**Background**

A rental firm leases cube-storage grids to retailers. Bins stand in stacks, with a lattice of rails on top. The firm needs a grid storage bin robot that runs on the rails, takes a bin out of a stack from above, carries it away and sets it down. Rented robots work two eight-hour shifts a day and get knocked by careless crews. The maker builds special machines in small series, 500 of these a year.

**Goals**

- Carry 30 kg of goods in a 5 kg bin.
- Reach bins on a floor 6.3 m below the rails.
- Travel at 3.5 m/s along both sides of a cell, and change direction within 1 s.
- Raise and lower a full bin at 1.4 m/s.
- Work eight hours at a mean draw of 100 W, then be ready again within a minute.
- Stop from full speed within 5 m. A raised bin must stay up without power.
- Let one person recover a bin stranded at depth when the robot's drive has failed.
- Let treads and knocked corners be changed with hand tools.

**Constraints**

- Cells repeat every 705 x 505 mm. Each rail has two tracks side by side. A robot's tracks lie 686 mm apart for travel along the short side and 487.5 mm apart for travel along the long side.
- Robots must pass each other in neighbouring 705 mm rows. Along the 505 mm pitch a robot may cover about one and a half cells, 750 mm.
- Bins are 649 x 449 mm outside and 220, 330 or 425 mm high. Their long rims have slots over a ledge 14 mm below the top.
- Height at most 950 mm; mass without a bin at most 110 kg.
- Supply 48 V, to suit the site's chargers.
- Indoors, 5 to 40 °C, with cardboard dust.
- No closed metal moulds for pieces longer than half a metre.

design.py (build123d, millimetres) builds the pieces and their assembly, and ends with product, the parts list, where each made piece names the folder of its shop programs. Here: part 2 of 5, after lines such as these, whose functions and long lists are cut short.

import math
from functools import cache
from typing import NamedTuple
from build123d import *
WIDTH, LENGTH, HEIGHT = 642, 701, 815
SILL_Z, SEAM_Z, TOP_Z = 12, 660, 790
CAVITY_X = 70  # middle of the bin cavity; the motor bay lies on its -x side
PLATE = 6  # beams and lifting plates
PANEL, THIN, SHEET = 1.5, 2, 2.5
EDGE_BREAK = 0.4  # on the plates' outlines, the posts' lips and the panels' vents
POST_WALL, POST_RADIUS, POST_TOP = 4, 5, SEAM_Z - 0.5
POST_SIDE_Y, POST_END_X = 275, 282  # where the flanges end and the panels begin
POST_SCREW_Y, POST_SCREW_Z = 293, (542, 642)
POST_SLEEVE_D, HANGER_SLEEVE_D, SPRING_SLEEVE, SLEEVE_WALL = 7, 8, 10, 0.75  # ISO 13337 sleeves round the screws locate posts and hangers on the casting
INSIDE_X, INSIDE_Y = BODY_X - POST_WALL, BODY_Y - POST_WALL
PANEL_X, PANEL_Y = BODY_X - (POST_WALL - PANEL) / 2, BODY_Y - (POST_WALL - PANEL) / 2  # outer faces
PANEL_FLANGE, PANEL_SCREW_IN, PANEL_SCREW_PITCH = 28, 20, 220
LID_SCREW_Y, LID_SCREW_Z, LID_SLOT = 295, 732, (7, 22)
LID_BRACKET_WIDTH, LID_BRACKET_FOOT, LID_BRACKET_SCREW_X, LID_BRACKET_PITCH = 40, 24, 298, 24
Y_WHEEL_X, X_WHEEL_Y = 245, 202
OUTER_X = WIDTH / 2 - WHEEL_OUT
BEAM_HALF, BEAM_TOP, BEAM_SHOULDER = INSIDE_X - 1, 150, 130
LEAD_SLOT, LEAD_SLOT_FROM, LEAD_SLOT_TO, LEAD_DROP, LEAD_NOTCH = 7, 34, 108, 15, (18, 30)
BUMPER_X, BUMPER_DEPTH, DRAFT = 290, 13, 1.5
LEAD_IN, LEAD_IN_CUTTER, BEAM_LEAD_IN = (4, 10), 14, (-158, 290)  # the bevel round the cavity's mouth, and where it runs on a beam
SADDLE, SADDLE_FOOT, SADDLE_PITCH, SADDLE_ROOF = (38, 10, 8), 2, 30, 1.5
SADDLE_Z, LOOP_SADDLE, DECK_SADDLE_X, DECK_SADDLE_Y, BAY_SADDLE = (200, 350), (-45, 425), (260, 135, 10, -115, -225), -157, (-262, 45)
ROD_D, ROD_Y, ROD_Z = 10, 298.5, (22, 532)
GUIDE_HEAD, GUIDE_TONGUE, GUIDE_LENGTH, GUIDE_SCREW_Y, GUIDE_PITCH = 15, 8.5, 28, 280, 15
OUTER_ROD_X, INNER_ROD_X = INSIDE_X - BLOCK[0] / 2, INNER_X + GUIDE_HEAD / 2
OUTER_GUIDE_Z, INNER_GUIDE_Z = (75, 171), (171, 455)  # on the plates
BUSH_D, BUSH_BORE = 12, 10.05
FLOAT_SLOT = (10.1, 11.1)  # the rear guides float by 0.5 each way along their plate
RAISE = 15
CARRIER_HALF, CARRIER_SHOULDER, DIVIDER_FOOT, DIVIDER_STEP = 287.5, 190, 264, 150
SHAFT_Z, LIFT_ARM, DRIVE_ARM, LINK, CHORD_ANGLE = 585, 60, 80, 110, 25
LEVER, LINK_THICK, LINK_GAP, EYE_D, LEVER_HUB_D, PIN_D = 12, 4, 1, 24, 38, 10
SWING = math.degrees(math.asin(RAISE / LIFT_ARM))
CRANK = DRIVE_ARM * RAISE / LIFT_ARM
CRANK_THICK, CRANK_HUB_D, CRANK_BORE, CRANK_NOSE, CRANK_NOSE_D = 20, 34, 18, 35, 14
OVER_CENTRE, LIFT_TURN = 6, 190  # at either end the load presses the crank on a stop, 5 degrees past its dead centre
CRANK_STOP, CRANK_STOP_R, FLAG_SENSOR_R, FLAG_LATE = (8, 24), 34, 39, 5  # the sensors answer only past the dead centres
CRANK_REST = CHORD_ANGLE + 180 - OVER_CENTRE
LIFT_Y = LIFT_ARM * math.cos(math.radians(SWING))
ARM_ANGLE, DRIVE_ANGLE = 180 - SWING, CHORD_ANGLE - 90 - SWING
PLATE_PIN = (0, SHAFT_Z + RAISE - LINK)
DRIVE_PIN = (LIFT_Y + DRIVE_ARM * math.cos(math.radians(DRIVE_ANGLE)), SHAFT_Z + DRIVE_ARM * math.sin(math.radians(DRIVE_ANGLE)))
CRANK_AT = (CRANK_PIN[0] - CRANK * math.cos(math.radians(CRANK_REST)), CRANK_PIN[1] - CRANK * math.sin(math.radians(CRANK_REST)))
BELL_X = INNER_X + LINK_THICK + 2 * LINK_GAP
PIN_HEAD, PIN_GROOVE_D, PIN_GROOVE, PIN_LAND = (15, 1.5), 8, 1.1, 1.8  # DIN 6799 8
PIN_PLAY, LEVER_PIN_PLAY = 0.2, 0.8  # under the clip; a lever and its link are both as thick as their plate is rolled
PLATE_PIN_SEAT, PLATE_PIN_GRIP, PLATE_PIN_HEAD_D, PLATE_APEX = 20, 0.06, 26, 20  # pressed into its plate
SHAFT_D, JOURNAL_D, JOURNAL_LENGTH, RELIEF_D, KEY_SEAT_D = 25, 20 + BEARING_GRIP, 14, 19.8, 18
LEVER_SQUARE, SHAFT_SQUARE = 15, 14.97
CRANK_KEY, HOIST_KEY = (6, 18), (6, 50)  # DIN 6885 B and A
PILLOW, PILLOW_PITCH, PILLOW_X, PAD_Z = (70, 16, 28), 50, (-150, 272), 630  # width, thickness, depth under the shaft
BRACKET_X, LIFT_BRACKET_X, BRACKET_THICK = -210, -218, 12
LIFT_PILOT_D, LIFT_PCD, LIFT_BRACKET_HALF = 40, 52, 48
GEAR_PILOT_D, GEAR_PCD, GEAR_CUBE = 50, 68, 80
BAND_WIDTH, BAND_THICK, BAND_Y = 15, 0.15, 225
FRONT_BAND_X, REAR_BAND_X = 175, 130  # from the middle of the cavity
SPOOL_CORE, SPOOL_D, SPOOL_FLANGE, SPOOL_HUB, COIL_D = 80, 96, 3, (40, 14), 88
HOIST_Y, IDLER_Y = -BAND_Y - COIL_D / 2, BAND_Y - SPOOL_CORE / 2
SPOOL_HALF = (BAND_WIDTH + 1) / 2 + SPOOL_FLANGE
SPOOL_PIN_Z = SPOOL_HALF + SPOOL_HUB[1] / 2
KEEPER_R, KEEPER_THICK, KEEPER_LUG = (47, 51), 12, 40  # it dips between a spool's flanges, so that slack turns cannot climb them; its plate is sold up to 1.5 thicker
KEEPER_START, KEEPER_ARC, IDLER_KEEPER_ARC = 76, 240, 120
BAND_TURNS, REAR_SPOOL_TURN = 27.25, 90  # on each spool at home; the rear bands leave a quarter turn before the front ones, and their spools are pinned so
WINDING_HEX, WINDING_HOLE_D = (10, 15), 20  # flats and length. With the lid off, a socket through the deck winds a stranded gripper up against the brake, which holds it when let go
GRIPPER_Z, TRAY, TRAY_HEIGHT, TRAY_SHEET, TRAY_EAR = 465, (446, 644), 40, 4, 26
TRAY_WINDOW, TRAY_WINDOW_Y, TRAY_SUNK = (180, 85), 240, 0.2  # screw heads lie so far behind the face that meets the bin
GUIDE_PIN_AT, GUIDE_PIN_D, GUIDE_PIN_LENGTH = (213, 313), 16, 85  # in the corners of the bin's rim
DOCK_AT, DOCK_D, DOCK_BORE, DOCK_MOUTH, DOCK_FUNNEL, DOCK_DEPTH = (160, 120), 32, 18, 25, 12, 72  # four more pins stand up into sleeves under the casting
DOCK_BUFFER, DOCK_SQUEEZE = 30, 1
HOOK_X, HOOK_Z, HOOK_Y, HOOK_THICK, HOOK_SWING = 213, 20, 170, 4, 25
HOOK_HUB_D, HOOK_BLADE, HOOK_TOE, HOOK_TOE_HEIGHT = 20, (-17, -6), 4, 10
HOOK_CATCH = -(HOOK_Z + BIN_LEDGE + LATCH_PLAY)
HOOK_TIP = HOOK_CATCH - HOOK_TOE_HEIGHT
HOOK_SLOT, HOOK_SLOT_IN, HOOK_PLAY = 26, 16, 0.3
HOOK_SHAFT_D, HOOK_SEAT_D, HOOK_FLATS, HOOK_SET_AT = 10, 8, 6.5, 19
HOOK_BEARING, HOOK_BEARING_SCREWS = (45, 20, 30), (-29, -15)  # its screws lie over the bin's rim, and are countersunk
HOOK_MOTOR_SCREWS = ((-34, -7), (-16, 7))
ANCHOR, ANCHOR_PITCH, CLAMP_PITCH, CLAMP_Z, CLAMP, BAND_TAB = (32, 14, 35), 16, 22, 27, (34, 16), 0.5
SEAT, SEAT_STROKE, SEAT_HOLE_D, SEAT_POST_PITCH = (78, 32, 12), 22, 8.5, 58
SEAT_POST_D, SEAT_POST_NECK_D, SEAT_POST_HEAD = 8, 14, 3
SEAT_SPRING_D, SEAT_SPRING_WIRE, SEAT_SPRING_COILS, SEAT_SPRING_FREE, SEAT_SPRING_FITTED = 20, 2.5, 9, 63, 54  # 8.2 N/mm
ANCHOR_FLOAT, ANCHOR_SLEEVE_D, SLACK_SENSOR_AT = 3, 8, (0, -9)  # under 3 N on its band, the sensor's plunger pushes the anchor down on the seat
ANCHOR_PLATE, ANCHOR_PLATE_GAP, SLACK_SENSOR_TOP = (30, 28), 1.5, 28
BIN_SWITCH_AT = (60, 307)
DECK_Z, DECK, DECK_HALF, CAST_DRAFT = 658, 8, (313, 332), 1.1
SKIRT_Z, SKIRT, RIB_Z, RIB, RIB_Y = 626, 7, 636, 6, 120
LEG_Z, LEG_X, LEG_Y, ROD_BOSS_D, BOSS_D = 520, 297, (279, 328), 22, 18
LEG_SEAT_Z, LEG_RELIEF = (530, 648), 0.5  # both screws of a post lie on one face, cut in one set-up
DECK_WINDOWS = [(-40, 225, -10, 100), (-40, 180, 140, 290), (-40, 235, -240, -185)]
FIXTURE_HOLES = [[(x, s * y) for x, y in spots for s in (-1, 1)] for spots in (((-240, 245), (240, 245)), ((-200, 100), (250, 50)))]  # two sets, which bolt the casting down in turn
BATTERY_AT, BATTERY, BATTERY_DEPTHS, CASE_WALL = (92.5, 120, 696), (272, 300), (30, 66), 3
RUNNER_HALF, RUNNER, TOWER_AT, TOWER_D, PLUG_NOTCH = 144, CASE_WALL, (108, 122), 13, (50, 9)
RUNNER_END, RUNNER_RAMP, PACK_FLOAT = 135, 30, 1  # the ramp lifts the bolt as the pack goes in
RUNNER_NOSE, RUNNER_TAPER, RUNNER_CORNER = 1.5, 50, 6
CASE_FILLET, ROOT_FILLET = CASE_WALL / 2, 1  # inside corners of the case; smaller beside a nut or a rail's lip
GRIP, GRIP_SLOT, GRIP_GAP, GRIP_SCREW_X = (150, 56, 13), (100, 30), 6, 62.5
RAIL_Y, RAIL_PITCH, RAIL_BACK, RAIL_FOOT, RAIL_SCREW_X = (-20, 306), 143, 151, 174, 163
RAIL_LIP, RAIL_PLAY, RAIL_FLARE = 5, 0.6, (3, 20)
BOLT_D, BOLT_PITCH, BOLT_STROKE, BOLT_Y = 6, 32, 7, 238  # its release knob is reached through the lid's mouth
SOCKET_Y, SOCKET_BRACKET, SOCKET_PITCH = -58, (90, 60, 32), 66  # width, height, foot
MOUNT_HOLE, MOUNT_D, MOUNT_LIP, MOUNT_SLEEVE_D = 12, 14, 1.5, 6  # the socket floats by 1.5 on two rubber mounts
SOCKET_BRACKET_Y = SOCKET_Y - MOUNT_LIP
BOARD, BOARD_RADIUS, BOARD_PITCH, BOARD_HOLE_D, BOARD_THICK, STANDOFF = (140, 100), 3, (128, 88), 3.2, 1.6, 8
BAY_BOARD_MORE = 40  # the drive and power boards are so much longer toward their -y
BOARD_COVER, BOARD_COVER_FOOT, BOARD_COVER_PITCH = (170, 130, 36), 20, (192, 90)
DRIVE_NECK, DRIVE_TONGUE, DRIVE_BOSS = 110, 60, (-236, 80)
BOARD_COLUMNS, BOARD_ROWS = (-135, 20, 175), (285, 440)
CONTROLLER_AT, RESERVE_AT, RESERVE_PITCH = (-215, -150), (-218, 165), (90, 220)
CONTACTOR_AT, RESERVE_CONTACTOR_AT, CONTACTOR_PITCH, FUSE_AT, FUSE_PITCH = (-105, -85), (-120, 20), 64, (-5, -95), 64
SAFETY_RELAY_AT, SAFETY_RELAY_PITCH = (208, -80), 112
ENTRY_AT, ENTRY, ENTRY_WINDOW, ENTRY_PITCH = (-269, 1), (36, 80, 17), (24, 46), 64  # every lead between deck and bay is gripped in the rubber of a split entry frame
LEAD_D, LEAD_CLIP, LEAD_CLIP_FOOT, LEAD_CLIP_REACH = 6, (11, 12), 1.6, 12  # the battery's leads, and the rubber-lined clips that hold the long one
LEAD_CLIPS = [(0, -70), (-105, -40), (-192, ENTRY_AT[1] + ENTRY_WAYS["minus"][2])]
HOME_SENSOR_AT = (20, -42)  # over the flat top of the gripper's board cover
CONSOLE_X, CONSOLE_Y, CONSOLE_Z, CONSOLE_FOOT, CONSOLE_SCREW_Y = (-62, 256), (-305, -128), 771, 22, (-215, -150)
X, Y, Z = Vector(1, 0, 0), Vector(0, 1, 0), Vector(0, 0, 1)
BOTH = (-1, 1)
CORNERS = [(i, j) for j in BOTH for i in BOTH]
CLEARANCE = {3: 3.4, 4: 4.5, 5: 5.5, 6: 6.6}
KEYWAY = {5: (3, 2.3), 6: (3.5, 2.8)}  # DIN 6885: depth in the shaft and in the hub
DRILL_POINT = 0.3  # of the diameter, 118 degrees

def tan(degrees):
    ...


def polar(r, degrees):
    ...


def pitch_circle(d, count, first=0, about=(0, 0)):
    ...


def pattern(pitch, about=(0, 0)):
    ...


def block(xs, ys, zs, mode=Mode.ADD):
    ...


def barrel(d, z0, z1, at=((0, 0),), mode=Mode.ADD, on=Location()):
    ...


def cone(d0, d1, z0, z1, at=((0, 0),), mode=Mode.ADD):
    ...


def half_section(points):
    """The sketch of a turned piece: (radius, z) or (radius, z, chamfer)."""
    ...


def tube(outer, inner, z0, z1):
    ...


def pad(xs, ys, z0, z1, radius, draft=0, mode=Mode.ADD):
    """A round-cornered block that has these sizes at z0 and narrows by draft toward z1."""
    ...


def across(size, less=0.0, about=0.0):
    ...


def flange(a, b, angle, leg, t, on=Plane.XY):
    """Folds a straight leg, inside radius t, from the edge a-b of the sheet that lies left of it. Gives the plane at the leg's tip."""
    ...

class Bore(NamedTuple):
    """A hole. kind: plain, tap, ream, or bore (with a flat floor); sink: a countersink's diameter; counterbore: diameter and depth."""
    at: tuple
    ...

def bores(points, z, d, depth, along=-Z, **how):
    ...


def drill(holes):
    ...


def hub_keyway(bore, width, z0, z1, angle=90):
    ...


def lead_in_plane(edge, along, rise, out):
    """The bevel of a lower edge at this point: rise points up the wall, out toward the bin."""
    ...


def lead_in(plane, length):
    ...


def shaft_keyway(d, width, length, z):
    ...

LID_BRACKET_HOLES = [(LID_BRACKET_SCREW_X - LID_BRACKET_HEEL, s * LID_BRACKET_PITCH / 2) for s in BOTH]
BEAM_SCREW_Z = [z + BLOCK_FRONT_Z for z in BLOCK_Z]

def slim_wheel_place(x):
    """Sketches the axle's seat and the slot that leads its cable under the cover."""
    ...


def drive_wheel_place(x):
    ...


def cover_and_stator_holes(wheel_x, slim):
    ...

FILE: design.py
def guide_and_pin_holes(heights):
    spots = [(i * GUIDE_SCREW_Y, z + j * GUIDE_PITCH / 2) for z in heights for i, j in CORNERS]
    return [*bores(spots, -PLATE, CLEARANCE[4], PLATE, Z, sink=9), Bore((0, PLATE_PIN[1] - RAISE, 0), (0, 0, -1), PLATE_PIN_SEAT, PLATE, "ream")]


def saddle_screws(saddles):
    """A saddle is (x, y, angle)."""
    return [p for x, y, angle in saddles for p in pitch_circle(SADDLE_PITCH, 2, angle, (x, y))]


def beam_holes(hand):
    return cover_and_stator_holes(Y_WHEEL_X, [hand * Y_WHEEL_X])


def plate_lead_in(start, end):
    return lead_in_plane(((start + end) / 2, SILL_Z, -PLATE), X, Y, -Z), abs(end - start)


def beam_lead_in(hand):
    return plate_lead_in(*(hand * x for x in BEAM_LEAD_IN))


CARRIER_SADDLES = [*((0, z, 0) for z in SADDLE_Z), (*LOOP_SADDLE, 90)]
CARRIER_HOLES = cover_and_stator_holes(X_WHEEL_Y, [-X_WHEEL_Y, X_WHEEL_Y]) + guide_and_pin_holes(OUTER_GUIDE_Z) + bores(saddle_screws(CARRIER_SADDLES), 0, 3, PLATE, kind="tap")
CARRIER_LEAD_IN = plate_lead_in(*across(2 * CARRIER_HALF, -LEAD_IN_CUTTER))
DIVIDER_HOLES = guide_and_pin_holes(INNER_GUIDE_Z)


def mirrored_outline(points):
    return points + [(-x, y) for x, y in points[::-1]]


def beam_blank(hand):
    with BuildSketch() as blank:
        Polygon(*mirrored_outline([(BEAM_HALF, SILL_Z), (BEAM_HALF, BEAM_SHOULDER), (POST_END_X - 1, BEAM_SHOULDER), (POST_END_X - 1, BEAM_TOP),
                                   (LEAD_NOTCH[0] / 2, BEAM_TOP), (LEAD_NOTCH[0] / 2, BEAM_TOP - LEAD_NOTCH[1])]), align=None)
        fillet(blank.vertices(), 2)
        slim_wheel_place(hand * Y_WHEEL_X)
        drive_wheel_place(-hand * Y_WHEEL_X)
        with Locations(*[(hand * x, z) for x in (-OUTER_ROD_X, INNER_ROD_X, OUTER_ROD_X) for z in BEAM_SCREW_Z]):
            Circle(CLEARANCE[5] / 2, mode=Mode.SUBTRACT)
    return blank.sketch


def carrier_blank():
    apex = PLATE_PIN[1] - RAISE + PLATE_APEX
    with BuildSketch() as blank:
        Polygon(*mirrored_outline([(CARRIER_HALF, SILL_Z), (CARRIER_HALF, CARRIER_SHOULDER), (POST_SIDE_Y - 20, CARRIER_SHOULDER), (PLATE_APEX, apex)]), align=None)
        fillet(blank.vertices(), 4)
        for x in (-X_WHEEL_Y, X_WHEEL_Y):
            slim_wheel_place(x)
    return blank.sketch


def divider_blank():
    pin = PLATE_PIN[1] - RAISE
    with BuildSketch() as blank:
        Polygon(*mirrored_outline([(DIVIDER_FOOT, SILL_Z - 2), (DIVIDER_FOOT, DIVIDER_STEP), (CARRIER_HALF, DIVIDER_STEP), (CARRIER_HALF, pin - 3), (2 * PLATE_APEX, pin - 3), (PLATE_APEX, pin + PLATE_APEX)]), align=None)
        fillet(blank.vertices(), 4)
        for x in (-X_WHEEL_Y, X_WHEEL_Y):
            drive_wheel_place(x)
        with Locations(*[(s * 140, 315) for s in BOTH]):
            RectangleRounded(190, 210, 25, mode=Mode.SUBTRACT)
    return blank.sketch


def open_edges(face):
    """A plate's outline, windows and slots."""
    return [wire for wire in face.wires() if len(wire.edges()) > 1]


def plate(blank, holes, bevel=None):
    with BuildPart() as part:
        extrude(blank, PLATE, dir=-Z)
        chamfer([edge for face in part.faces().filter_by(Plane.XY) for wire in open_edges(face) for edge in wire.edges()], EDGE_BREAK)
        if bevel:
            lead_in(*bevel)
        drill(holes)
    return part.part


def make_beam(hand=1):
    return plate(beam_blank(hand), beam_holes(hand), beam_lead_in(hand))


def make_mirrored_beam():
    return make_beam(-1)


def make_outer_carrier():
    return plate(carrier_blank(), CARRIER_HOLES, CARRIER_LEAD_IN)


def make_dividing_plate():
    return plate(divider_blank(), DIVIDER_HOLES)


GUIDE_THREADS = [Bore((GUIDE_HEAD / 2, GUIDE_SCREW_Y - ROD_Y, s * GUIDE_PITCH / 2), (-1, 0, 0), 4, GUIDE_TONGUE, "tap") for s in BOTH]
GUIDE_HOLES = [Bore((0, 0, GUIDE_LENGTH / 2), (0, 0, -1), BUSH_D, GUIDE_LENGTH, "ream", sink=BUSH_D + 0.6), *GUIDE_THREADS]
GUIDE_YS, GUIDE_STEP = (GUIDE_SCREW_Y - ROD_Y - 6, GUIDE_HEAD / 2), GUIDE_HEAD / 2 - GUIDE_TONGUE


def guide_section():
    """About the rod. Either face of the tongue may lie on a plate."""
    tip, half = GUIDE_YS
    with BuildSketch() as section:
        Polygon((half, tip), (half, half), (-half, half), (-half, -half), (GUIDE_STEP, -half), (GUIDE_STEP, tip), align=None)
        fillet(section.vertices(), 1)
    return section.sketch


def float_slot():
    with BuildSketch() as slot:
        SlotOverall(*FLOAT_SLOT[::-1], rotation=90)
    return slot.sketch


def make_floating_guide():
    """Runs on a rear rod, and takes up the error in the rods' spacing."""
    with BuildPart() as part:
        block(across(GUIDE_HEAD), GUIDE_YS, across(GUIDE_LENGTH))
        block((-GUIDE_HEAD / 2, GUIDE_STEP), (GUIDE_YS[0], -GUIDE_HEAD / 2), across(GUIDE_LENGTH), Mode.SUBTRACT)
        extrude(float_slot(), GUIDE_LENGTH / 2, both=True, mode=Mode.SUBTRACT)
        drill(GUIDE_THREADS)
    return part.part


def make_guide_block():
    with BuildPart() as part:
        extrude(guide_section(), GUIDE_LENGTH / 2, both=True)
        drill(GUIDE_HOLES)
    return part.part


# ================================================================ wheel lift
def lever_blank(hub_d, arms):
    """A hub with tapered arms to eyes: (length, angle, eye diameter)."""
    with BuildSketch() as blank:
        Circle(hub_d / 2)
        for length, angle, eye in arms:
            flank = math.degrees(math.acos((hub_d - eye) / 2 / length))
            tip = Vector(polar(length, angle))
            Polygon(polar(hub_d / 2, angle - flank), tip + Vector(polar(eye / 2, angle - flank)), tip + Vector(polar(eye / 2, angle + flank)), polar(hub_d / 2, angle + flank), align=None)
            with Locations(tip):
                Circle(eye / 2)
    return blank.sketch


class Lever(NamedTuple):
    hub_d: float
    arms: list
    bore: Bore
    pins: list
    thick: float = LEVER

    @property
    def holes(self):
        return [self.bore, *bores(self.pins, self.thick, PIN_D, self.thick, kind="ream", sink=PIN_D + 0.6)]

    def drilled(self):
        with BuildPart() as part:
            extrude(lever_blank(self.hub_d, self.arms), self.thick, dir=Z)
            drill(self.holes)
        return part.part


BELL_ANGLE = DRIVE_ANGLE - ARM_ANGLE
ROCKER = Lever(LEVER_HUB_D, [(LIFT_ARM, 0, EYE_D)], Bore((0, 0, LEVER), (0, 0, -1), LEVER_SQUARE - 0.5, LEVER), [(LIFT_ARM, 0)])
BELL_CRANK = ROCKER._replace(arms=[*ROCKER.arms, (DRIVE_ARM, BELL_ANGLE, EYE_D)], pins=[*ROCKER.pins, polar(DRIVE_ARM, BELL_ANGLE)])
LIFT_CRANK = Lever(CRANK_HUB_D, [(CRANK_NOSE, 0, CRANK_NOSE_D)], Bore((0, 0, CRANK_THICK), (0, 0, -1), CRANK_BORE, CRANK_THICK, "ream", sink=CRANK_BORE + 0.8), [(CRANK, 0)], CRANK_THICK)
CRANK_KEY_TOP = CRANK_BORE / 2 - KEYWAY[CRANK_KEY[0]][0] + CRANK_KEY[0]
CRANK_SET_HOLE = Bore((-CRANK_HUB_D / 2, 0, CRANK_THICK / 2), (1, 0, 0), 4, (CRANK_HUB_D - CRANK_BORE) / 2 - KEYWAY[CRANK_KEY[0]][1], "tap")
LINK_HOLES = bores([(0, 0), (LINK, 0)], LINK_THICK, BUSH_D, LINK_THICK, kind="ream", sink=BUSH_D + 0.6)


def make_rocker(lever=ROCKER):
    """Sits on a square end of the lift shaft."""
    with BuildPart() as part:
        add(lever.drilled())
        block(across(LEVER_SQUARE), across(LEVER_SQUARE), (0, LEVER), Mode.SUBTRACT)
    return part.part


def make_bell_crank():
    return make_rocker(BELL_CRANK)


def make_crank():
    """Its nose meets the two stops, and is the flag for their sensors."""
    with BuildPart() as part:
        add(LIFT_CRANK.drilled())
        hub_keyway(CRANK_BORE, CRANK_KEY[0], 0, CRANK_THICK, 180)
        drill([CRANK_SET_HOLE])
    return part.part


def link_blank():
    with BuildSketch() as blank:
        with Locations((LINK / 2, 0)):
            SlotCenterToCenter(LINK, EYE_D)
    return blank.sketch


def make_link():
    with BuildPart() as link:
        extrude(link_blank(), LINK_THICK, dir=Z)
        drill(LINK_HOLES)
    return link.part


def pin_groove(through):
    return through + LINK_GAP + LINK_THICK + (LEVER_PIN_PLAY if through == LEVER else PIN_PLAY)


def pin_section(through):
    """z = 0 is under the head; the pin passes a lever or plate of this thickness, then a link."""
    r, end, seat = PIN_D / 2 - 0.015, pin_groove(through) + PIN_GROOVE + PIN_LAND, (PLATE_PIN_SEAT + PLATE_PIN_GRIP) / 2
    head, shank = (PLATE_PIN_HEAD_D / 2, [(seat, 0), (seat, PLATE, 0.4), (r, PLATE)]) if through == PLATE else (PIN_HEAD[0] / 2, [(r, 0)])
    return [(0, -PIN_HEAD[1]), (head, -PIN_HEAD[1]), (head, 0), *shank, (r, end, 0.4), (0, end)]


def make_lever_pin(through=LEVER):
    with BuildPart() as pin:
        revolve(half_section(pin_section(through)), Axis.Z)
        add(tube(PIN_D + 2, PIN_GROOVE_D, pin_groove(through), pin_groove(through) + PIN_GROOVE), mode=Mode.SUBTRACT)
    return pin.part


def make_crank_pin():
    return make_lever_pin(CRANK_THICK)


def make_plate_pin():
    return make_lever_pin(PLATE)


def rocker_turn(reach):
    base = math.dist((LIFT_Y, SHAFT_Z), CRANK_AT)
    drawn, now = (math.degrees(math.acos((DRIVE_ARM ** 2 + base ** 2 - side ** 2) / (2 * DRIVE_ARM * base))) for side in (math.dist(DRIVE_PIN, CRANK_AT), reach))
    return drawn - now


ROCKER_RANGE = [rocker_turn(LINK + CRANK), rocker_turn(LINK - CRANK)]
SLIDE_RANGE = [RAISE - polar(LIFT_ARM, SWING - turn)[1] for turn in ROCKER_RANGE]

# The three cross shafts: their z is the robot's x.
SHOULDERS = (PILLOW_X[0] + PILLOW[1] / 2, PILLOW_X[1] - PILLOW[1] / 2)
LIFT_SEATS = ((BELL_X + LEVER, BELL_X + 0.5), (OUTER_X - LEVER, OUTER_X - 0.5))
HOIST_SEAT = (BRACKET_X + 2, BRACKET_X - GEAR_CUBE + 8)
HOIST_KEY_X = BRACKET_X - 35
FRONT_SPOOLS, REAR_SPOOLS = [[(CAVITY_X + s * x, -s) for s in BOTH] for x in (FRONT_BAND_X, REAR_BAND_X)]  # x, and the side that the hub is on


def shaft_end(shoulder, out, seat=None):
    """It stops in its bearing, or goes on to the (shoulder, end) of a square."""
    steps, edge = [(SHAFT_D / 2, shoulder, 0.5), (JOURNAL_D / 2, shoulder)], shoulder + out * JOURNAL_LENGTH
    if not seat:
        return steps + [(JOURNAL_D / 2, edge, 0.5), (0, edge)]
    return steps + [(JOURNAL_D / 2, edge), (RELIEF_D / 2, edge + out), (RELIEF_D / 2, seat[1], 0.5), (0, seat[1])]


def squares(seats):
    for seat in seats:
        with PolarLocations(0, 4):
            block((SHAFT_SQUARE / 2, SHAFT_D), across(SHAFT_D), seat, Mode.SUBTRACT)


def spool_pin_holes(spools, turn=0):
    return [Bore((*polar(SHAFT_D / 2, 90 + turn), x + side * SPOOL_PIN_Z), (*polar(-1, 90 + turn), 0), 5, SHAFT_D) for x, side in spools]


LIFT_SHAFT = shaft_end(SHOULDERS[0], -1, LIFT_SEATS[0])[::-1] + shaft_end(SHOULDERS[1], 1, LIFT_SEATS[1])
IDLER_SHAFT = shaft_end(SHOULDERS[0], -1)[::-1] + shaft_end(SHOULDERS[1], 1)
# The hoist shaft has two supports only: the hollow output of its gearbox, and one bearing block
HOIST_SHAFT = [(0, HOIST_SEAT[1]), (KEY_SEAT_D / 2 - 0.01, HOIST_SEAT[1], 0.5), (KEY_SEAT_D / 2 - 0.01, HOIST_SEAT[0]), (SHAFT_D / 2, HOIST_SEAT[0], 0.5), *shaft_end(SHOULDERS[1], 1)]
HOIST_PIN_HOLES = spool_pin_holes(FRONT_SPOOLS) + spool_pin_holes(REAR_SPOOLS, REAR_SPOOL_TURN)
LIFT_SHAFT_HOLES = [Bore((0, 0, end), (0, 0, -s), 6, 14, "tap", False) for s, (_, end) in zip(BOTH, LIFT_SEATS)]


def make_lift_shaft():
    with BuildPart() as shaft:
        revolve(half_section(LIFT_SHAFT), Axis.Z)
        squares(LIFT_SEATS)
        drill(LIFT_SHAFT_HOLES)
    return shaft.part


def make_hoist_shaft():
    with BuildPart() as shaft:
        revolve(half_section(HOIST_SHAFT), Axis.Z)
        shaft_keyway(KEY_SEAT_D, *HOIST_KEY, HOIST_KEY_X)
        drill(HOIST_PIN_HOLES)
    return shaft.part


def make_idler_shaft():
    with BuildPart() as shaft:
        revolve(half_section(IDLER_SHAFT), Axis.Z)
        drill(spool_pin_holes(REAR_SPOOLS))
    return shaft.part


class Hanger(NamedTuple):
    """A plate that hangs under the casting on two sleeved screws; the origin is on its shaft, y is up, z from 0 to thick."""
    half: float
    top: float
    under: float
    thick: float
    seats: list  # (diameter, depth from z = thick)
    holes: list

    @property
    def top_holes(self):
        spots = [(s * PILLOW_PITCH / 2, self.top, self.thick / 2) for s in BOTH]
        return [Bore(at, (0, -1, 0), d, depth, kind, False) for at in spots for d, depth, kind in ((HANGER_SLEEVE_D, SPRING_SLEEVE / 2, "ream"), (6, 16, "tap"))]

    def outline(self):
        with BuildSketch() as sketch:
            with Locations((0, (self.top - self.under) / 2)):
                Rectangle(2 * self.half, self.top + self.under)
            fillet(sketch.vertices().group_by(Axis.Y)[0], 10)
        return sketch.sketch

    def make(self):
        with BuildPart() as part:
            extrude(self.outline(), self.thick, dir=Z)
            for d, depth in self.seats:
                barrel(d, self.thick - depth, self.thick, mode=Mode.SUBTRACT)
            cone(self.seats[0][0], self.seats[0][0] + 1, self.thick - 0.5, self.thick, mode=Mode.SUBTRACT)
            drill(self.holes + self.top_holes)
        return part.part


LIFT_SCREWS, GEAR_SCREWS = pitch_circle(LIFT_PCD, 4, CHORD_ANGLE), pitch_circle(GEAR_PCD, 4)
CRANK_ENDS = [(CRANK_REST, -1), (CRANK_REST + LIFT_TURN, 1)]  # the crank's angle, and the way on
STOP_LEAD = math.degrees(math.acos((CRANK_HUB_D - CRANK_NOSE_D) / 2 / CRANK_NOSE) - math.acos((CRANK_HUB_D + CRANK_STOP[0]) / 2 / CRANK_STOP_R))
CRANK_STOPS, FLAG_SENSORS = [[polar(r, angle + way * beyond) for angle, way in CRANK_ENDS] for r, beyond in ((CRANK_STOP_R, STOP_LEAD), (FLAG_SENSOR_R, FLAG_LATE))]
BEARING_BLOCK = Hanger(PILLOW[0] / 2, PAD_Z - SHAFT_Z, PILLOW[2], PILLOW[1], [(41.98, 12), (36, PILLOW[1])], [])  # N7 seat for a 6004 bearing
LIFT_BRACKET = Hanger(LIFT_BRACKET_HALF, PAD_Z - CRANK_AT[1], 36, BRACKET_THICK, [(LIFT_PILOT_D, BRACKET_THICK)],
                      bores(LIFT_SCREWS, BRACKET_THICK, CLEARANCE[5], BRACKET_THICK, counterbore=(9.5, 5)) + bores(FLAG_SENSORS, BRACKET_THICK, 8, BRACKET_THICK, kind="tap", fine=1)
                      + bores(CRANK_STOPS, BRACKET_THICK, CRANK_STOP[0], BRACKET_THICK, kind="ream"))
GEAR_BRACKET = Hanger(GEAR_CUBE / 2, PAD_Z - SHAFT_Z, GEAR_CUBE / 2, BRACKET_THICK, [(GEAR_PILOT_D, BRACKET_THICK)], bores(GEAR_SCREWS, BRACKET_THICK, CLEARANCE[6], BRACKET_THICK))


def make_bearing_block():
    return BEARING_BLOCK.make()


def make_lift_bracket():
    return LIFT_BRACKET.make()


def make_gear_bracket():
    return GEAR_BRACKET.make()


# ================================================================ hoist
SPOOL = [(SHAFT_D / 2 + 0.05, -SPOOL_HALF), (SPOOL_D / 2, -SPOOL_HALF), (SPOOL_D / 2, SPOOL_HALF, 0.5), (SPOOL_HUB[0] / 2, SPOOL_HALF),
         (SPOOL_HUB[0] / 2, SPOOL_HALF + SPOOL_HUB[1], 0.5), (SHAFT_D / 2 + 0.05, SPOOL_HALF + SPOOL_HUB[1], 0.5)]
TERMINAL_Y = SPOOL_CORE / 2 - 8
WIRE_ANGLES = (90, 90 + REAR_SPOOL_TURN, 90 - REAR_SPOOL_TURN)  # to its own terminal, and on to that of the left or the right front spool
WIRE_WAYS = [polar(TERMINAL_Y + 3, angle) for angle in WIRE_ANGLES]
SPOOL_HOLES = [Bore((0, SPOOL_HUB[0] / 2, SPOOL_PIN_Z), (0, -1, 0), 5, SPOOL_HUB[0]), *bores(WIRE_WAYS, SPOOL_HALF, 3, 2 * SPOOL_HALF),
               Bore((0, SPOOL_CORE / 2, 0), (0, -1, 0), 4, 20, "tap", False, counterbore=(10, SPOOL_CORE / 2 - TERMINAL_Y))]


def make_spool():
    """Insulates its band, which also carries the gripper's supply."""
    with BuildPart() as spool:
        revolve(half_section(SPOOL), Axis.Z)
        add(tube(SPOOL_D + 2, SPOOL_CORE, *across(2 * SPOOL_HALF, SPOOL_FLANGE)), mode=Mode.SUBTRACT)
        drill(SPOOL_HOLES)
    return spool.part


KEEPER_HOLE = Bore((-KEEPER_LUG, PAD_Z - SHAFT_Z, KEEPER_THICK / 2), (0, -1, 0), 6, 11, "tap", False)


def keeper_blank(arc):
    """About the spool's axis, with y up; it is open where the band leaves."""
    inner, outer = KEEPER_R
    with BuildSketch() as blank:
        Circle(outer)
        with Locations((-KEEPER_LUG, 0)):
            Rectangle(BOSS_D, PAD_Z - SHAFT_Z, align=(Align.CENTER, Align.MIN))
        Circle(inner, mode=Mode.SUBTRACT)
        Polygon((0, 0), *(polar(2 * outer, KEEPER_START + arc + k * (360 - arc) / 4) for k in range(5)), align=None, mode=Mode.SUBTRACT)
    return blank.sketch


def make_band_keeper(arc=KEEPER_ARC):
    with BuildPart() as keeper:
        extrude(keeper_blank(arc), KEEPER_THICK, dir=Z)
        drill([KEEPER_HOLE])
    return keeper.part


def make_idler_keeper():
    return make_band_keeper(IDLER_KEEPER_ARC)


DOCK_LENGTH = PAD_Z - (GRIPPER_Z + TRAY_SHEET + DOCK_BUFFER - DOCK_SQUEEZE)
DOCK_SLEEVE = [(0, 0), (DOCK_D / 2, 0, 0.5), (DOCK_D / 2, -DOCK_LENGTH, 0.5), (DOCK_MOUTH / 2, -DOCK_LENGTH), (DOCK_BORE / 2, DOCK_FUNNEL - DOCK_LENGTH),
               (DOCK_BORE / 2, DOCK_DEPTH - DOCK_LENGTH), (0, DOCK_DEPTH + DRILL_POINT * DOCK_BORE - DOCK_LENGTH)]
DOCK_HOLE = Bore((0, 0, 0), (0, 0, -1), 6, 12, "tap", False)

def make_dock_sleeve():
    """Hangs under the casting. Its funnel centres a pin of the raised gripper, and its end is the hoist's top stop."""
    with BuildPart() as sleeve:
        revolve(half_section(DOCK_SLEEVE), Axis.Z)
        drill([DOCK_HOLE])
    return sleeve.part


# ================================================================ gripping frame
BOARD_HOLES = pattern(BOARD_PITCH)
BAY_BOARD_HOLES = BOARD_HOLES + [(x, y - BAY_BOARD_MORE) for x, y in BOARD_HOLES[:2]]
BOARD_COVER_HOLES = pattern(BOARD_COVER_PITCH)
HOOK_BEARING_Y = HOOK_X - HOOK_THICK / 2 - 0.3 - HOOK_BEARING[1] / 2
ANCHOR_PLACES = [Pos(s * x, j * (BAND_Y - BAND_TAB / 2), TRAY_SHEET) * Rot(0, 0, 90 + 90 * j) for j, x in zip(BOTH, (FRONT_BAND_X, REAR_BAND_X)) for s in BOTH]
HOOK_PLACES = [Rot(0, 0, 90 * s) * Pos(HOOK_Y, 0, 0) for s in BOTH]  # y runs along a hook shaft, x outward
ANCHOR_FEET = [(s * ANCHOR_PITCH / 2, ANCHOR[1] / 2) for s in BOTH]
SEAT_POSTS, ANCHOR_Z = pitch_circle(SEAT_POST_PITCH, 2), SEAT[2] + ANCHOR_FLOAT
TRAY_POST_HOLES = [tuple((place * Pos(*p)).position)[:2] for place in ANCHOR_PLACES for p in SEAT_POSTS]
TRAY_BEARING_HOLES = [tuple((place * Pos(x, j * HOOK_BEARING_Y)).position)[:2] for place in HOOK_PLACES for j in BOTH for x in HOOK_BEARING_SCREWS]
TRAY_MOTOR_HOLES = [tuple((place * Pos(*p)).position)[:2] for place in HOOK_PLACES for p in HOOK_MOTOR_SCREWS]
GUIDE_PINS, DOCK_PINS = [pattern((2 * x, 2 * y)) for x, y in (GUIDE_PIN_AT, DOCK_AT)]
BIN_SWITCHES = [(s * BIN_SWITCH_AT[0], s * BIN_SWITCH_AT[1]) for s in BOTH]
TRAY_HOLES = [*bores(BIN_SWITCHES, TRAY_SHEET, 8, TRAY_SHEET, kind="tap", fine=0.75), *bores(BOARD_COVER_HOLES, TRAY_SHEET, 4, TRAY_SHEET, kind="tap"),
              *bores(TRAY_BEARING_HOLES + TRAY_POST_HOLES, 0, CLEARANCE[4], TRAY_SHEET, Z, sink=9 + 2 * TRAY_SUNK)]


def tray_blank():
    """Flanged all round, but for a flat ear over each guide pin; the hooks' windows run through the bends."""
    x, y = [size / 2 - 2 * TRAY_SHEET for size in TRAY]
    u, v = [size / 2 - TRAY_EAR - TRAY_SHEET for size in TRAY]
    with BuildPart() as tray:
        with BuildSketch():
            Rectangle(2 * x, 2 * y)
            with Locations(*pattern([size - TRAY_EAR for size in TRAY])):
                RectangleRounded(TRAY_EAR, TRAY_EAR, TRAY_SHEET)
            with Locations(*[(0, s * TRAY_WINDOW_Y) for s in BOTH]):
                RectangleRounded(*TRAY_WINDOW, 20, mode=Mode.SUBTRACT)
            with Locations(*[tuple(place.position)[:2] for place in ANCHOR_PLACES]):
                RectangleRounded(*(size + 2 * ANCHOR_PLATE_GAP for size in ANCHOR_PLATE), 3, mode=Mode.SUBTRACT)
            for d, spots in ((CLEARANCE[6], GUIDE_PINS + DOCK_PINS), (CLEARANCE[4], TRAY_MOTOR_HOLES), (4.2, BOARD_HOLES)):
                with Locations(*spots):
                    Circle(d / 2, mode=Mode.SUBTRACT)
        extrude(amount=TRAY_SHEET)
        for a, b in (((-u, -y), (u, -y)), ((x, -v), (x, v)), ((u, y), (-u, y)), ((-x, v), (-x, -v))):
            flange(a, b, 90, TRAY_HEIGHT - 2 * TRAY_SHEET, TRAY_SHEET)
        for i, j in CORNERS:
            block((i * (HOOK_X - HOOK_THICK / 2 - 1), i * TRAY[0]), across(HOOK_SLOT, about=j * (HOOK_Y - HOOK_SLOT_IN)), (0, 3 * TRAY_SHEET), Mode.SUBTRACT)
    return tray.part


def make_gripper_tray():
    with BuildPart() as tray:
        add(tray_blank())
        drill(TRAY_HOLES)
    return tray.part


GUIDE_PIN = [(0, 0), (GUIDE_PIN_D / 2, 0, 0.5), (GUIDE_PIN_D / 2, 30 - GUIDE_PIN_LENGTH), (3, -GUIDE_PIN_LENGTH), (0, -GUIDE_PIN_LENGTH)]
GUIDE_PIN_HOLE = Bore((0, 0, 0), (0, 0, -1), 6, 20, "tap", False)


def make_guide_pin():
    with BuildPart() as pin:
        revolve(half_section(GUIDE_PIN), Axis.Z)
        drill([GUIDE_PIN_HOLE])
    return pin.part


def make_hook():
    """The toe lies under the pivot, so that the bin's weight does not open it."""
    back, front = HOOK_BLADE
    with BuildPart() as hook:
        with BuildSketch() as blank:
            Polygon((0, 0), (-HOOK_HUB_D / 2, 0), (back, -12), (back, HOOK_TIP), (front, HOOK_TIP), (HOOK_TOE, HOOK_CATCH - 4), (HOOK_TOE, HOOK_CATCH), (front, HOOK_CATCH), (front, -15), (0, -HOOK_HUB_D / 2), align=None)
            fillet(blank.vertices().filter_by(lambda v: v.Y < -11), 1.5)
            Circle(HOOK_HUB_D / 2)
            with BuildSketch(mode=Mode.SUBTRACT):
                Circle((HOOK_SEAT_D + HOOK_PLAY) / 2)
                Rectangle(HOOK_HUB_D, HOOK_FLATS + HOOK_PLAY, mode=Mode.INTERSECT)
        extrude(amount=HOOK_THICK)
    return hook.part


HOOK_SHOULDER, HOOK_SHAFT_END = HOOK_X - HOOK_THICK / 2, HOOK_X + HOOK_THICK / 2 - 0.3
HOOK_SHAFT = [(r, s * z, *c) for s in BOTH for r, z, *c in [(0, HOOK_SHAFT_END), (HOOK_SEAT_D / 2, HOOK_SHAFT_END, 0.3), (HOOK_SEAT_D / 2, HOOK_SHOULDER), (HOOK_SHAFT_D / 2, HOOK_SHOULDER, 0.3)][::-s]]
HOOK_SHAFT_HOLES = [Bore((0, 0, s * HOOK_SHAFT_END), (0, 0, -s), 4, 11, "tap", False) for s in BOTH]
HOOK_SET_FLAT = (10, 0.8)  # length, depth


def make_hook_shaft():
    with BuildPart() as shaft:
        revolve(half_section(HOOK_SHAFT), Axis.Z)
        for i, j in CORNERS:
            block(across(HOOK_SHAFT_D), (j * HOOK_FLATS / 2, j * HOOK_SHAFT_D), (i * HOOK_SHOULDER, i * (HOOK_X + HOOK_THICK)), Mode.SUBTRACT)
        block(across(HOOK_SHAFT_D), (HOOK_SHAFT_D / 2 - HOOK_SET_FLAT[1], HOOK_SHAFT_D), across(HOOK_SET_FLAT[0], about=HOOK_SET_AT), Mode.SUBTRACT)
        drill(HOOK_SHAFT_HOLES)
    return shaft.part


HOOK_BEARING_X = (10 - HOOK_BEARING[0], 10)
HOOK_BEARING_HOLES = [Bore((0, -HOOK_BEARING[1] / 2, HOOK_Z - TRAY_SHEET), (0, 1, 0), HOOK_SHAFT_D + 0.1, HOOK_BEARING[1], "ream", sink=HOOK_SHAFT_D + 1),
                      *bores([(x, 0) for x in HOOK_BEARING_SCREWS], 0, 4, 12, Z, kind="tap", through=False)]


def make_hook_bearing():
    with BuildPart() as part:
        block(HOOK_BEARING_X, across(HOOK_BEARING[1]), (0, HOOK_BEARING[2]))
        drill(HOOK_BEARING_HOLES)
    return part.part


CLAMP_SCREWS = [(s * CLAMP_PITCH / 2, 0) for s in BOTH]
ANCHOR_HOLES = [*bores(ANCHOR_FEET, 0, 5, 16, Z, kind="tap", through=False), *[Bore((x, 0, CLAMP_Z), (0, 1, 0), CLEARANCE[4], ANCHOR[1]) for x, _ in CLAMP_SCREWS]]


def make_band_anchor():
    """Insulates the band's end from the tray; the band lies on y = 0."""
    with BuildPart() as part:
        block(across(ANCHOR[0]), (0, ANCHOR[1]), (0, ANCHOR[2]))
        drill(ANCHOR_HOLES)
    return part.part


SEAT_HOLES = [*bores(SEAT_POSTS + ANCHOR_FEET, SEAT[2], SEAT_HOLE_D, SEAT[2], sink=SEAT_HOLE_D + 0.6), *bores([SLACK_SENSOR_AT], SEAT[2], 8, SEAT[2], kind="tap", fine=0.75)]
SEAT_POST_TOP = SEAT[2] + SEAT_SPRING_FITTED
SEAT_POST = [(0, 0), (SEAT_POST_D / 2, 0, 0.4), (SEAT_POST_D / 2, SEAT[2] + SEAT_STROKE), (SEAT_POST_NECK_D / 2, SEAT[2] + SEAT_STROKE, 0.5), (SEAT_POST_NECK_D / 2, SEAT_POST_TOP),
             (SEAT_SPRING_D / 2, SEAT_POST_TOP), (SEAT_SPRING_D / 2, SEAT_POST_TOP + SEAT_POST_HEAD), (0, SEAT_POST_TOP + SEAT_POST_HEAD)]
SEAT_POST_HOLE = Bore((0, 0, 0), (0, 0, 1), 4, 14, "tap", False)


def make_anchor_seat():
    """Slides on two posts that stand in the band's plane; the anchor's sleeves slide in it."""
    with BuildPart() as seat:
        block(across(SEAT[0]), across(SEAT[1]), (0, SEAT[2]))
        drill(SEAT_HOLES)
    return seat.part


def make_seat_post():
    """Its head preloads the spring, and its shoulder stops the seat before the coils close."""
    with BuildPart() as post:
        revolve(half_section(SEAT_POST), Axis.Z)
        drill([SEAT_POST_HOLE])
    return post.part


def make_seat_spring():
    return tube(SEAT_SPRING_D, SEAT_SPRING_D - 2 * SEAT_SPRING_WIRE, 0, SEAT_SPRING_FITTED)


def make_anchor_plate():
    """A taut band draws it up against the seat, and it then holds the slack sensor's plunger in."""
    with BuildPart() as part:
        with BuildSketch():
            RectangleRounded(*ANCHOR_PLATE, 2)
            with Locations(*ANCHOR_FEET):
                Circle(CLEARANCE[5] / 2, mode=Mode.SUBTRACT)
        extrude(amount=SHEET)
    return part.part


def make_band_clamp():
    with BuildPart() as part:
        with BuildSketch():
            RectangleRounded(*CLAMP, 2)
            with Locations(*CLAMP_SCREWS):
                Circle(CLEARANCE[4] / 2, mode=Mode.SUBTRACT)
        extrude(amount=THIN)
    return part.part


# ================================================================ upper casting
def turned_about(points, about):
    return [(about[0] - y, about[1] + x) for x, y in points]


PILLOW_SPOTS = [(1, HOIST_Y), *((s, y) for y in (IDLER_Y, LIFT_Y) for s in BOTH)]  # which end, and which shaft
HANGERS = [(BRACKET_X + BRACKET_THICK / 2, HOIST_Y), *((PILLOW_X[s > 0], y) for s, y in PILLOW_SPOTS), (LIFT_BRACKET_X + BRACKET_THICK / 2, CRANK_AT[0])]
HANGER_SCREWS = [(x, y + s * PILLOW_PITCH / 2) for x, y in HANGERS for s in BOTH]
SLIP_RING_SCREW = (CAVITY_X, HOIST_Y)
KEEPER_SCREWS = [(x, HOIST_Y - KEEPER_LUG) for x, _ in FRONT_SPOOLS + REAR_SPOOLS] + [(x, IDLER_Y + KEEPER_LUG) for x, _ in REAR_SPOOLS]
DRIVE_PLATE_SCREWS = [(DRIVE_BOSS[0], s * DRIVE_BOSS[1]) for s in BOTH]
DOCK_SCREWS = [(CAVITY_X + x, y) for x, y in DOCK_PINS]
DECK_SCREWS = [SLIP_RING_SCREW, *KEEPER_SCREWS, *DRIVE_PLATE_SCREWS, *DOCK_SCREWS]
BOSSES = HANGER_SCREWS + DECK_SCREWS
WINDER_AT = (BRACKET_X - GEAR_CUBE / 2, HOIST_Y)
ENTRY_SCREWS, LEAD_CLIP_SCREWS = pitch_circle(ENTRY_PITCH, 2, 90, ENTRY_AT), [(x, y + LEAD_CLIP_REACH) for x, y in LEAD_CLIPS]
DECK_SADDLES = [(x, DECK_SADDLE_Y, 90) for x in DECK_SADDLE_X]
BOSS_SINK = 7
BOSS_COUNTERBORE = (11, BOSS_SINK)
RODS = [(x, s * ROD_Y) for s in BOTH for x in (INNER_ROD_X, OUTER_ROD_X)]
END_PANEL_SCREWS = [(k * PANEL_SCREW_PITCH, s * (PANEL_Y - PANEL_SCREW_IN)) for s in BOTH for k in (-1, 0, 1)]
SIDE_PANEL_SCREWS = [(s * (PANEL_X - PANEL_SCREW_IN), k * PANEL_SCREW_PITCH) for s in BOTH for k in (-1, 0, 1)]
LID_BRACKET_SCREWS = [(i * LID_BRACKET_SCREW_X, j * LID_SCREW_Y + y) for i, j in CORNERS for _, y in LID_BRACKET_HOLES]
RAIL_MIDDLE = sum(RAIL_Y) / 2
RAIL_SCREWS = [(BATTERY_AT[0] + s * RAIL_SCREW_X, RAIL_MIDDLE + k * RAIL_PITCH) for s in BOTH for k in BOTH]
SOCKET_BRACKET_SCREWS = [(BATTERY_AT[0] + s * SOCKET_PITCH / 2, SOCKET_BRACKET_Y - SOCKET_BRACKET[2] + 10) for s in BOTH]
CONSOLE_SCREWS = [(x + s * (CONSOLE_FOOT - 8), y) for s, x in zip(BOTH, CONSOLE_X) for y in CONSOLE_SCREW_Y]
CONTROLLER_SPACERS, CONTROLLER_COVER_SCREWS = turned_about(BOARD_HOLES, CONTROLLER_AT), turned_about(BOARD_COVER_HOLES, CONTROLLER_AT)
RESERVE_SCREWS = pattern(RESERVE_PITCH, RESERVE_AT)
SWITCHGEAR_SCREWS = [p for pitch, angle, at in ((FUSE_PITCH, 0, FUSE_AT), (CONTACTOR_PITCH, 0, CONTACTOR_AT), (CONTACTOR_PITCH, 90, RESERVE_CONTACTOR_AT), (SAFETY_RELAY_PITCH, 0, SAFETY_RELAY_AT))
                     for p in pitch_circle(pitch, 2, angle, at)]
DECK_HOLES = [*bores([p for p in BOSSES if p != SLIP_RING_SCREW], DECK_Z, CLEARANCE[6], DECK_Z - PAD_Z, counterbore=BOSS_COUNTERBORE),
              *bores([SLIP_RING_SCREW], DECK_Z, 6, DECK_Z - PAD_Z, kind="tap", counterbore=BOSS_COUNTERBORE),
              *bores(END_PANEL_SCREWS + SIDE_PANEL_SCREWS + SOCKET_BRACKET_SCREWS + CONSOLE_SCREWS + CONTROLLER_COVER_SCREWS + SWITCHGEAR_SCREWS, DECK_Z, 4, DECK, kind="tap"),
              *bores(LID_BRACKET_SCREWS, DECK_Z, 4, 10, kind="tap", through=False), *bores(RAIL_SCREWS + RESERVE_SCREWS + ENTRY_SCREWS + LEAD_CLIP_SCREWS, DECK_Z, 5, DECK, kind="tap"),
              *bores(CONTROLLER_SPACERS + saddle_screws(DECK_SADDLES), DECK_Z, 3, DECK, kind="tap"), *bores([HOME_SENSOR_AT], DECK_Z, 12, DECK, kind="tap", fine=1), *bores([WINDER_AT], DECK_Z, WINDING_HOLE_D, DECK)]
ROD_HOLES = bores(RODS, LEG_Z, ROD_D, ROD_Z[1] - LEG_Z + 0.3, Z, kind="bore", through=False, sink=ROD_D + 1)
POST_SCREWS = [((i * INSIDE_X, j * POST_SCREW_Y, z), (-i, 0, 0)) for i in BOTH for j in BOTH for z in POST_SCREW_Z]
LEG_HOLES = [Bore(at, way, d, depth, kind, kind == "tap") for at, way in POST_SCREWS for d, depth, kind in ((POST_SLEEVE_D, SPRING_SLEEVE - POST_WALL + 0.2, "ream"), (5, 20, "tap"))]
FIXTURE_BORES = bores(sum(FIXTURE_HOLES, []), DECK_Z, CLEARANCE[6], DECK)
PAD_HOLES = bores(HANGER_SCREWS, PAD_Z, HANGER_SLEEVE_D, SPRING_SLEEVE / 2 + 0.5, Z, kind="ream", through=False)
LEG_STOCK, CAST_FILLET = 1.3, 3


def frame_pocket(xs, ys):
    """The sand between ribs and skirt, under the deck."""
    with BuildPart() as pocket:
        pad(xs, ys, RIB_Z, DECK_Z - DECK, 8, 2)
        fillet(pocket.edges().group_by(Axis.Z)[-1], CAST_FILLET)
    return pocket.part


def frame_boss(d, foot, draft):
    """Hangs from the deck down to this height, with a fillet at its root."""
    under = DECK_Z - DECK
    root = d / 2 + (under - foot) * tan(draft)
    with BuildPart() as boss:
        with BuildSketch(Plane.XZ) as section:
            Polygon((0, foot), (d / 2, foot), (root, under), (root + CAST_FILLET, under), (root + CAST_FILLET, under + 1), (0, under + 1), align=None)
            fillet(section.vertices().sort_by_distance((root, under))[0], CAST_FILLET)
        revolve(axis=Axis.Z)
    return boss.part


def frame_casting(stock=0.0):
    """The casting before it is machined, with this stock on deck, legs and bosses. All of it draws downward from the deck."""
    top, under, grow = DECK_Z + stock, DECK_Z - DECK, stock * tan(CAST_DRAFT)
    x, y = [half - SKIRT for half in DECK_HALF]
    shed = (RIB_Z - SKIRT_Z) * tan(2)
    columns = [(shed - x, PILLOW_X[0] - RIB / 2), (PILLOW_X[0] + RIB / 2, x - shed)]
    rows = [(shed - y, -RIB_Y - RIB / 2), across(2 * RIB_Y - RIB), (RIB_Y + RIB / 2, y - shed)]
    with BuildPart() as frame:
        pad(across(2 * DECK_HALF[0], -grow), across(2 * DECK_HALF[1], -grow), top, SKIRT_Z, 8 + grow, CAST_DRAFT)
        pad(across(2 * x), across(2 * y), SKIRT_Z, RIB_Z, 8 + shed, 2, Mode.SUBTRACT)
        add([frame_pocket(xs, ys) for xs in columns for ys in rows], mode=Mode.SUBTRACT)
        for x0, x1, y0, y1 in DECK_WINDOWS:
            pad((x0, x1), (y0, y1), under, top, 15, 3, Mode.SUBTRACT)
        pad(*(across(size, -DECK * tan(3), middle) for size, middle in zip(ENTRY_WINDOW, ENTRY_AT)), under, top, 4, 3, Mode.SUBTRACT)
        for i, j in CORNERS:
            pad(sorted((i * (LEG_X + grow), i * (INSIDE_X + LEG_STOCK - grow))), sorted((j * (LEG_Y[0] + grow), j * (LEG_Y[1] - grow))), LEG_Z - stock, top, 3 - grow, -CAST_DRAFT)
        with Locations(*[p for p in RODS if p[0] == INNER_ROD_X]):
            add(frame_boss(ROD_BOSS_D - 2 * grow, LEG_Z - stock, CAST_DRAFT))
        with Locations(*BOSSES):
            add(frame_boss(BOSS_D - 2 * stock * tan(2), PAD_Z - stock, 2))
    return frame.part


def make_upper_frame():
    with BuildPart() as frame:
        add(frame_casting())
        block(across(2 * INSIDE_X), across(LENGTH), (LEG_Z, DECK_Z), Mode.INTERSECT)
        for s in BOTH:
            for zs in ((LEG_Z, LEG_SEAT_Z[0]), (LEG_SEAT_Z[1], DECK_Z)):
                block((s * (INSIDE_X - LEG_RELIEF), s * INSIDE_X), across(LENGTH), zs, Mode.SUBTRACT)
        drill(DECK_HOLES + ROD_HOLES + LEG_HOLES + PAD_HOLES + FIXTURE_BORES)
    return frame.part


# ================================================================ battery
TOWERS = pattern((2 * TOWER_AT[0], 2 * TOWER_AT[1]))
GRIP_Y = BATTERY[1] / 2 + GRIP_GAP + GRIP_SLOT[1] / 2
CASE_SCREWS = TOWERS + [(s * GRIP_SCREW_X, GRIP_Y) for s in BOTH]


def case_body(depth, inset=0.0):
    """One half of the pack as a solid, inset from its outside; z = 0 is the joint."""
    with BuildPart() as body:
        pad(across(BATTERY[0], inset), across(BATTERY[1], inset), 0, depth - inset, 10 - inset, DRAFT)
        floor = CASE_WALL - inset
        cone(TOWER_D + 2 * inset, TOWER_D + 2 * inset + 2 * depth * tan(DRAFT), floor, floor + depth, TOWERS, Mode.SUBTRACT)
        fillet(body.edges().group_by(Axis.Z)[-1], CASE_FILLET + CASE_WALL - inset)
        if not inset:
            fillet(body.edges().filter_by_position(Axis.Z, floor - 0.1, floor + 0.1), ROOT_FILLET)
    return body.part


def plug_notch():
    with BuildPart() as notch:
        pad(across(PLUG_NOTCH[0]), across(16, about=-BATTERY[1] / 2), 0, PLUG_NOTCH[1], 1, 3)
    return notch.part


def grip_trough():
    """The room between the handle's two ribs."""
    with BuildPart() as trough:
        pad(across(GRIP[0], CASE_WALL), (BATTERY[1] / 2 - 20, BATTERY[1] / 2 + GRIP[1] - CASE_WALL), GRIP[2], CASE_WALL, 10 - CASE_WALL, DRAFT)
        pad(across(GRIP_SLOT[0], -CASE_WALL), (BATTERY[1] / 2 - 30, GRIP_Y + GRIP_SLOT[1] / 2 + CASE_WALL), CASE_WALL, GRIP[2], 6 + CASE_WALL, DRAFT, Mode.SUBTRACT)
        fillet(trough.edges().group_by(Axis.Z)[0], CASE_FILLET)
    return trough.part


def runner_roots():
    """The section of the fillets between the runners and the case's sides."""
    high, toe = RUNNER + 2 * ROOT_FILLET, BATTERY[0] / 2 + 2 * ROOT_FILLET
    root, side = [(BATTERY[0] / 2 - z * tan(DRAFT), z) for z in (RUNNER, high)]
    with BuildSketch(Plane.XZ) as roots:
        Polygon((root[0] - 1, RUNNER - 1), (toe, RUNNER - 1), (toe, RUNNER), root, side, (root[0] - 1, high), align=None)
        fillet(roots.vertices().sort_by_distance(root)[0], ROOT_FILLET)
        mirror(about=Plane.YZ)
    return roots.sketch


def make_battery_top(depth=BATTERY_DEPTHS[1], hand=1):
    with BuildPart() as case:
        with BuildSketch() as runners:
            Polygon(*mirrored_outline([(BATTERY[0] / 2 - 1, -RUNNER_END), (RUNNER_HALF, RUNNER_RAMP - RUNNER_END), (RUNNER_HALF, RUNNER_END)]), align=None)
            fillet(runners.vertices().filter_by(lambda v: v.Y > -RUNNER_END + 1), RUNNER_CORNER)
        extrude(amount=RUNNER, taper=DRAFT)
        with BuildSketch(Plane.YZ):
            Polygon((-RUNNER_END, RUNNER_NOSE), (RUNNER_TAPER - RUNNER_END, RUNNER), (-RUNNER_END, RUNNER + 1), align=None)
        extrude(amount=RUNNER_HALF + 1, both=True, mode=Mode.SUBTRACT)
        pad(across(GRIP[0]), (BATTERY[1] / 2 - 20, BATTERY[1] / 2 + GRIP[1]), 0, GRIP[2], 10, DRAFT)
        add(grip_trough(), mode=Mode.SUBTRACT)
        pad(across(GRIP_SLOT[0]), across(GRIP_SLOT[1], about=GRIP_Y), GRIP[2], 0, 6, DRAFT, Mode.SUBTRACT)
        pad(across(GRIP_SLOT[0]), (BATTERY[1] / 2 - 20, GRIP_Y + GRIP_SLOT[1] / 2), GRIP[2], CASE_WALL, 6, DRAFT, Mode.SUBTRACT)
        add(case_body(depth))
        extrude(runner_roots().moved(Pos(0, RUNNER_TAPER - RUNNER_END)), 2 * RUNNER_END - RUNNER_TAPER - RUNNER_CORNER, dir=Y)
        add(case_body(depth, CASE_WALL), mode=Mode.SUBTRACT)
        pad(sorted((-hand * (BATTERY[0] / 2 + 1), -hand * (RUNNER_HALF + 5))), across(BOLT_D + 2 * PACK_FLOAT, about=BOLT_Y - BATTERY_AT[1]), RUNNER, 0, 1, DRAFT, Mode.SUBTRACT)
        add(plug_notch(), mode=Mode.SUBTRACT)
        barrel(CLEARANCE[4], 0, CASE_WALL, CASE_SCREWS, Mode.SUBTRACT)
    return case.part


def make_battery_base():
    return make_battery_top(BATTERY_DEPTHS[0], -1)


RAIL_LIFT, RAIL_SOLE, RAIL_HALF = BATTERY_AT[2] - DECK_Z, 4, (RAIL_Y[1] - RAIL_Y[0]) / 2
RAIL_SLOT_X, RAIL_SLOT_Z = (BATTERY[0] / 2 + 1.5, RUNNER_HALF + 0.5), (RAIL_LIFT - RUNNER, RAIL_LIFT + RUNNER + RAIL_PLAY)
RAIL_HOLES = [*bores([(RAIL_SCREW_X, k * RAIL_PITCH) for k in BOTH], RAIL_SOLE, CLEARANCE[5], RAIL_SOLE),
              Bore((RAIL_BACK, RAIL_MIDDLE - BOLT_Y, RAIL_LIFT), (-1, 0, 0), BOLT_D + 0.5, RAIL_BACK - RAIL_SLOT_X[1]),
              *[Bore((RAIL_BACK, RAIL_MIDDLE - BOLT_Y + s * BOLT_PITCH / 2, RAIL_LIFT), (-1, 0, 0), 4, RAIL_BACK - RAIL_SLOT_X[1], "tap") for s in BOTH]]
RAIL_FLARES = [[[(end * (RAIL_HALF - RAIL_FLARE[1]), z), (end * RAIL_HALF, z + s * RAIL_FLARE[0])] for s, z in zip(BOTH, RAIL_SLOT_Z)] for end in BOTH]  # (y, z) on the lower and the upper lip


def rail_section():
    """As (x, z) from the pack's middle and the deck."""
    (lip, root), (low, high) = RAIL_SLOT_X, RAIL_SLOT_Z
    with BuildSketch() as section:
        Polygon((RAIL_BACK - 4, 0), (RAIL_FOOT, 0), (RAIL_FOOT, RAIL_SOLE), (RAIL_BACK, RAIL_SOLE), (RAIL_BACK, high + RAIL_LIP), (lip, high + RAIL_LIP), (lip, high), (root, high),
                (root, low), (lip, low), (lip, low - RAIL_LIP), (RAIL_BACK - 4, low - RAIL_LIP), align=None)
        fillet(section.vertices().filter_by(lambda v: not low - 1 < v.Y < high + 1), 0.5)
    return section.sketch


def make_battery_rail():
    """Flared at both ends, so that it serves on either side."""
    with BuildPart() as rail:
        extrude(Plane.XZ * rail_section(), RAIL_HALF, both=True)
        for lower, upper in RAIL_FLARES:
            with BuildSketch(Plane.YZ.offset(RAIL_SLOT_X[1])) as flare:
                Polygon(*lower, *upper[::-1], align=None)
            extrude(flare.sketch, RAIL_SLOT_X[1] - RAIL_SLOT_X[0], dir=-X, mode=Mode.SUBTRACT)
        drill(RAIL_HOLES)
    return rail.part


SOCKET_SCREWS = pitch_circle(SOCKET_PITCH, 2)


def make_socket_bracket():
    """The origin is on the deck under the face that carries the socket."""
    width, height, foot = SOCKET_BRACKET
    with BuildPart() as part:
        block(across(width), (-foot, -2 * SHEET), (0, SHEET))
        flange((width / 2, -2 * SHEET), (-width / 2, -2 * SHEET), 90, height - 2 * SHEET, SHEET)
        with BuildSketch(Plane.XZ):
            with Locations((0, RAIL_LIFT)):
                RectangleRounded(46, 18, 4)
                with Locations(*SOCKET_SCREWS):
                    Circle(MOUNT_HOLE / 2)
        extrude(amount=SHEET, mode=Mode.SUBTRACT)
        drill(bores([(x - BATTERY_AT[0], y - SOCKET_BRACKET_Y) for x, y in SOCKET_BRACKET_SCREWS], SHEET, CLEARANCE[4], SHEET))
    return part.part


# ================================================================ carriers of the electrics
BOARD_SPOTS = [(y, z) for z in BOARD_ROWS for y in BOARD_COLUMNS]
